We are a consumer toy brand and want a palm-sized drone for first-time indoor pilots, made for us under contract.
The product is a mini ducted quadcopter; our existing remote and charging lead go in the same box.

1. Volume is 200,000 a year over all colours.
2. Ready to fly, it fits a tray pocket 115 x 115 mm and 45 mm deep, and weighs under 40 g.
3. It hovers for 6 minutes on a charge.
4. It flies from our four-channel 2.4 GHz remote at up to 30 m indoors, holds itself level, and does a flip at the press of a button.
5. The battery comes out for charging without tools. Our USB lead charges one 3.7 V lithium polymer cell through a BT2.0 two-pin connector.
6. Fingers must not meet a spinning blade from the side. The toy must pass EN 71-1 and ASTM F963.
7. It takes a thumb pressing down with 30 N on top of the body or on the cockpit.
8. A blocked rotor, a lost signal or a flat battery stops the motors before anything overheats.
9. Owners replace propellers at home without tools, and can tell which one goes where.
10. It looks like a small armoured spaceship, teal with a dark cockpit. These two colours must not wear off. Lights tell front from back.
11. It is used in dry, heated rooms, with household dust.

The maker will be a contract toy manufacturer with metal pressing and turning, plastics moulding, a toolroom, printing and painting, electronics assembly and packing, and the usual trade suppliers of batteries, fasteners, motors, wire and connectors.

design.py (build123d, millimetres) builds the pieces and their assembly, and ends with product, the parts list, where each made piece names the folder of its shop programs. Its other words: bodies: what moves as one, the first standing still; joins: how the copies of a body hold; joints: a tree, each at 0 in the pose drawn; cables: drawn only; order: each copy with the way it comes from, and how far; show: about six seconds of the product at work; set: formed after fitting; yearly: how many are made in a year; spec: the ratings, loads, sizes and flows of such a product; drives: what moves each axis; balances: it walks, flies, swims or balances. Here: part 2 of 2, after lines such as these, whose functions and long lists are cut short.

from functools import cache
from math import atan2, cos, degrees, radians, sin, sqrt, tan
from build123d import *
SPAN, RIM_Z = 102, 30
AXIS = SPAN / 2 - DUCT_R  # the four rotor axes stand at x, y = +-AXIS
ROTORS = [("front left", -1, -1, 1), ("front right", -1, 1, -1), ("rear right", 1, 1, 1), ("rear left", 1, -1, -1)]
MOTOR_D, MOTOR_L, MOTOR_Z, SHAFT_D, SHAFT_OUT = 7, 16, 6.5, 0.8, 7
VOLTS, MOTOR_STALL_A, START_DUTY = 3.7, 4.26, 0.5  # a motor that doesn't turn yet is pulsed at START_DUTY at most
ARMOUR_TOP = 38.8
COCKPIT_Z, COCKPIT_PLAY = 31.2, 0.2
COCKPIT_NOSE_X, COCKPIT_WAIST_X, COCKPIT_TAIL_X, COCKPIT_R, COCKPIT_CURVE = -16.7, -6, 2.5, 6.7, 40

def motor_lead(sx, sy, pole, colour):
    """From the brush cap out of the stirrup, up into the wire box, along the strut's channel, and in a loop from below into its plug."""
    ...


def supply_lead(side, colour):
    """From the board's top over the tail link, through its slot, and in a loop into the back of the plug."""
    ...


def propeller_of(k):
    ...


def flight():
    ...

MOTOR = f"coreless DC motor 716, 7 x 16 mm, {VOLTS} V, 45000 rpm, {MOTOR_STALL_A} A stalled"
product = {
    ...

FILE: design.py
    "pieces": {
        "Frame": {"folder": "frame", "material": "PP", "finish": "#00b0a4 clear plastic"},
        "Canopy": {"folder": "canopy", "material": "ABS", "finish": "#27b1a4 plastic", "set": True},
        "Cockpit": {"folder": "cockpit", "material": "ABS", "finish": "#48484a plastic"},
        "Propeller CCW": {"folder": "propeller_ccw", "material": "PA6", "finish": "#555557 plastic"},
        "Propeller CW": {"folder": "propeller_cw", "material": "PA6", "finish": "#555557 plastic"},
        "Flight board": {"folder": "flight_board", "material": "FR4", "finish": "green"},
        "Antenna": {"bought": "PVC insulated solid hook-up wire 24 AWG, cut to 30 mm", "material": "PVC", "finish": "grey plastic", "grams": 0.09},
        "Motor stator": {"bought": MOTOR, "material": "steel", "finish": "nickel", "grams": 2.4},
        "Motor rotor": {"bought": MOTOR, "material": "steel", "finish": "copper", "grams": 0.5},
        "Motor socket": {"bought": "Molex PicoBlade 53047-0210 two-pin header, 1.25 mm pitch", "material": "PA6", "finish": "white plastic", "grams": 0.06},
        "Motor plug": {"bought": "Molex PicoBlade 51021-0200 two-pin plug, 1.25 mm pitch, 2 A on 28 AWG", "material": "PA6", "finish": "white plastic", "grams": 0.04},
        "Board screw": {"bought": "TAPPING 1.4x5"},
        "Cell": {"bought": "lithium polymer cell 901730, 3.7 V 300 mAh 45C, 90C burst, with protection circuit, thermistor and BT2.0 socket", "finish": "aluminium", "grams": 8.3},
        "Battery plug": {"bought": "BT2.0 two-pin plug, 9 A, 15 A burst", "material": "PA6", "finish": "white plastic", "grams": 0.2},
    },
    "bodies": {"airframe": ["Frame-1"], **{f"{name} propeller": [f"Motor rotor-{k + 1}", propeller_of(k)] for k, (name, *_) in enumerate(ROTORS)}},
    "joins": [
        *[[f"Motor stator-{k + 1}", "Frame-1", "press"] for k in range(4)],
        *[[propeller_of(k), f"Motor rotor-{k + 1}", "press"] for k in range(4)],
        ["Cockpit-1", "Canopy-1", "stake"],
        ["Canopy-1", "Frame-1", "snap"],
        ["Antenna-1", "Flight board-1", "solder"],
        ["Antenna-1", "Frame-1", "press"],  # the fork pinches its insulation
        *[[f"Motor socket-{k + 1}", "Flight board-1", "solder"] for k in range(4)],
        ["Cell-1", "Frame-1", "snap"],  # the tongue gives way when the cell is pulled out for charging
        # plugs are held by their sprung contacts and pulled off by hand
        *[[f"Motor plug-{k + 1}", f"Motor socket-{k + 1}", "press"] for k in range(4)],
        ["Battery plug-1", "Cell-1", "press"],
    ],
    # each axis points the way that makes its propeller's working sense positive
    "joints": [{"name": f"{name} rotor", "type": "hinge", "on": "airframe", "moves": f"{name} propeller", "at": [sx * AXIS, sy * AXIS, MOTOR_Z + MOTOR_L], "axis": [0, 0, sense]} for name, sx, sy, sense in ROTORS],
    "drives": [{"joint": f"{name} rotor", "by": [f"Motor stator-{k + 1}", f"Motor rotor-{k + 1}"], "rated": 0.00039, "peak": 0.003, "speed": 45000 * 6} for k, (name, *_) in enumerate(ROTORS)],
    "balances": True,
    # VBAT: the cell, 3.7 V, 13.5 A (27 A burst), through the plug (9 A, 15 A burst) and two 24 AWG leads to J1; 2 A in a hover, 7.2 A at full throttle.
    # +3V0: regulator U4 on VBAT, 3.0 V, 200 mA, for processor U1, motion sensor U2 and radio U3, all on the board.
    # Motors: VBAT through sockets J2..J5, keyed plugs (2 A) and two 28 AWG leads each, switched low by Q1..Q4 (5 A); 0.8 A in a hover, 1.8 A at full throttle, 4.26 A stalled.
    # Current limit: all current returns through shunts R13 and R14, where U1 reads each motor's share every 5 ms. A motor that takes over 3.5 A gets START_DUTY at most, and the two
    # diagonals are pulsed in turn, so four stalled motors draw 8.5 A. A jam of all four at full throttle draws 12 A until the next reading.
    # Lamps hang on VBAT: blue D5 and D6 are switched by U1, red D7 and D8 burn while the cell is plugged in.
    # The antenna wire stands on J6. There are no brakes or encoders.
    # Stop: the firmware takes all gates low on throttle down, a lost signal, a flat cell, or a rotor that stays blocked for 0.2 s (its winding warms by 8 K), and starts again
    # only from closed throttle; the cell's protection opens on a short; pulling the plug cuts everything.
    "cables": [
        *[motor_lead(sx, sy, pole, colour) for _, sx, sy, sense in ROTORS for pole, colour in enumerate(("white", "black") if sense > 0 else ("red", "blue"))],
        supply_lead(1, "red"),
        supply_lead(-1, "black"),
    ],
    # Each motor comes with its plug, which drops through the tube ahead of it; its leads clip into the hook from the side.
    # The supply leads come soldered to the board and the plug; as the board is lowered they fall into their slots, and the plug hangs behind the tail link.
    "order": [
        {"put": ["Frame-1"]},
        *[{"put": [f"Motor stator-{k + 1}", f"Motor rotor-{k + 1}"], "from": [0, 0, 1], "travel": 26} for k in range(4)],
        {"group": "electronics", "steps": [{"put": ["Flight board-1"]}, {"put": [f"Motor socket-{k + 1}" for k in range(4)], "from": [0, 0, -1], "travel": 6}]},
        {"put": ["@electronics"], "from": [0, 0, 1], "travel": 14},
        {"put": ["Board screw-1", "Board screw-2"], "from": [0, 0, 1], "travel": 14},
        {"put": ["Antenna-1"], "from": [0, 0, 1], "travel": 10},
        {"put": [f"Motor plug-{k + 1}" for k in range(4)], "from": [0, 0, -1], "travel": 6},
        {"put": [propeller_of(k) for k in range(4)], "from": [0, 0, 1], "travel": 12},
        {"group": "hood", "steps": [{"put": ["Canopy-1"]}, {"put": ["Cockpit-1"], "from": [0, 0, -1], "travel": 20}]},
        {"put": ["@hood"], "from": [0, 0, 1], "travel": 18},
        {"put": ["Cell-1"], "from": [1, 0, 0], "travel": 68},
        {"put": ["Battery plug-1"], "from": [1, 0, 0], "travel": 6},
    ],
    "show": [{"light": True, "seconds": 0.4}, *flight()],
    "spec": {"size": [SPAN, SPAN, RIM_Z + 9], "grams": 36, "volts": VOLTS, "watts": 7.4, "run_hours": 0.1,
             # full thrust, and a thumb on the canopy or on the cockpit
             "loads": [*[{"on": propeller_of(k), "newtons": 0.24, "way": [0, 0, 1]} for k in range(4)], {"on": "Canopy-1", "newtons": 30, "way": [0, 0, -1], "at": [0, 0, ARMOUR_TOP]},
                       {"on": "Cockpit-1", "newtons": 30, "way": [0, 0, -1], "at": [COCKPIT_WAIST_X, 0, COCKPIT_Z + COCKPIT_R]}]},
}
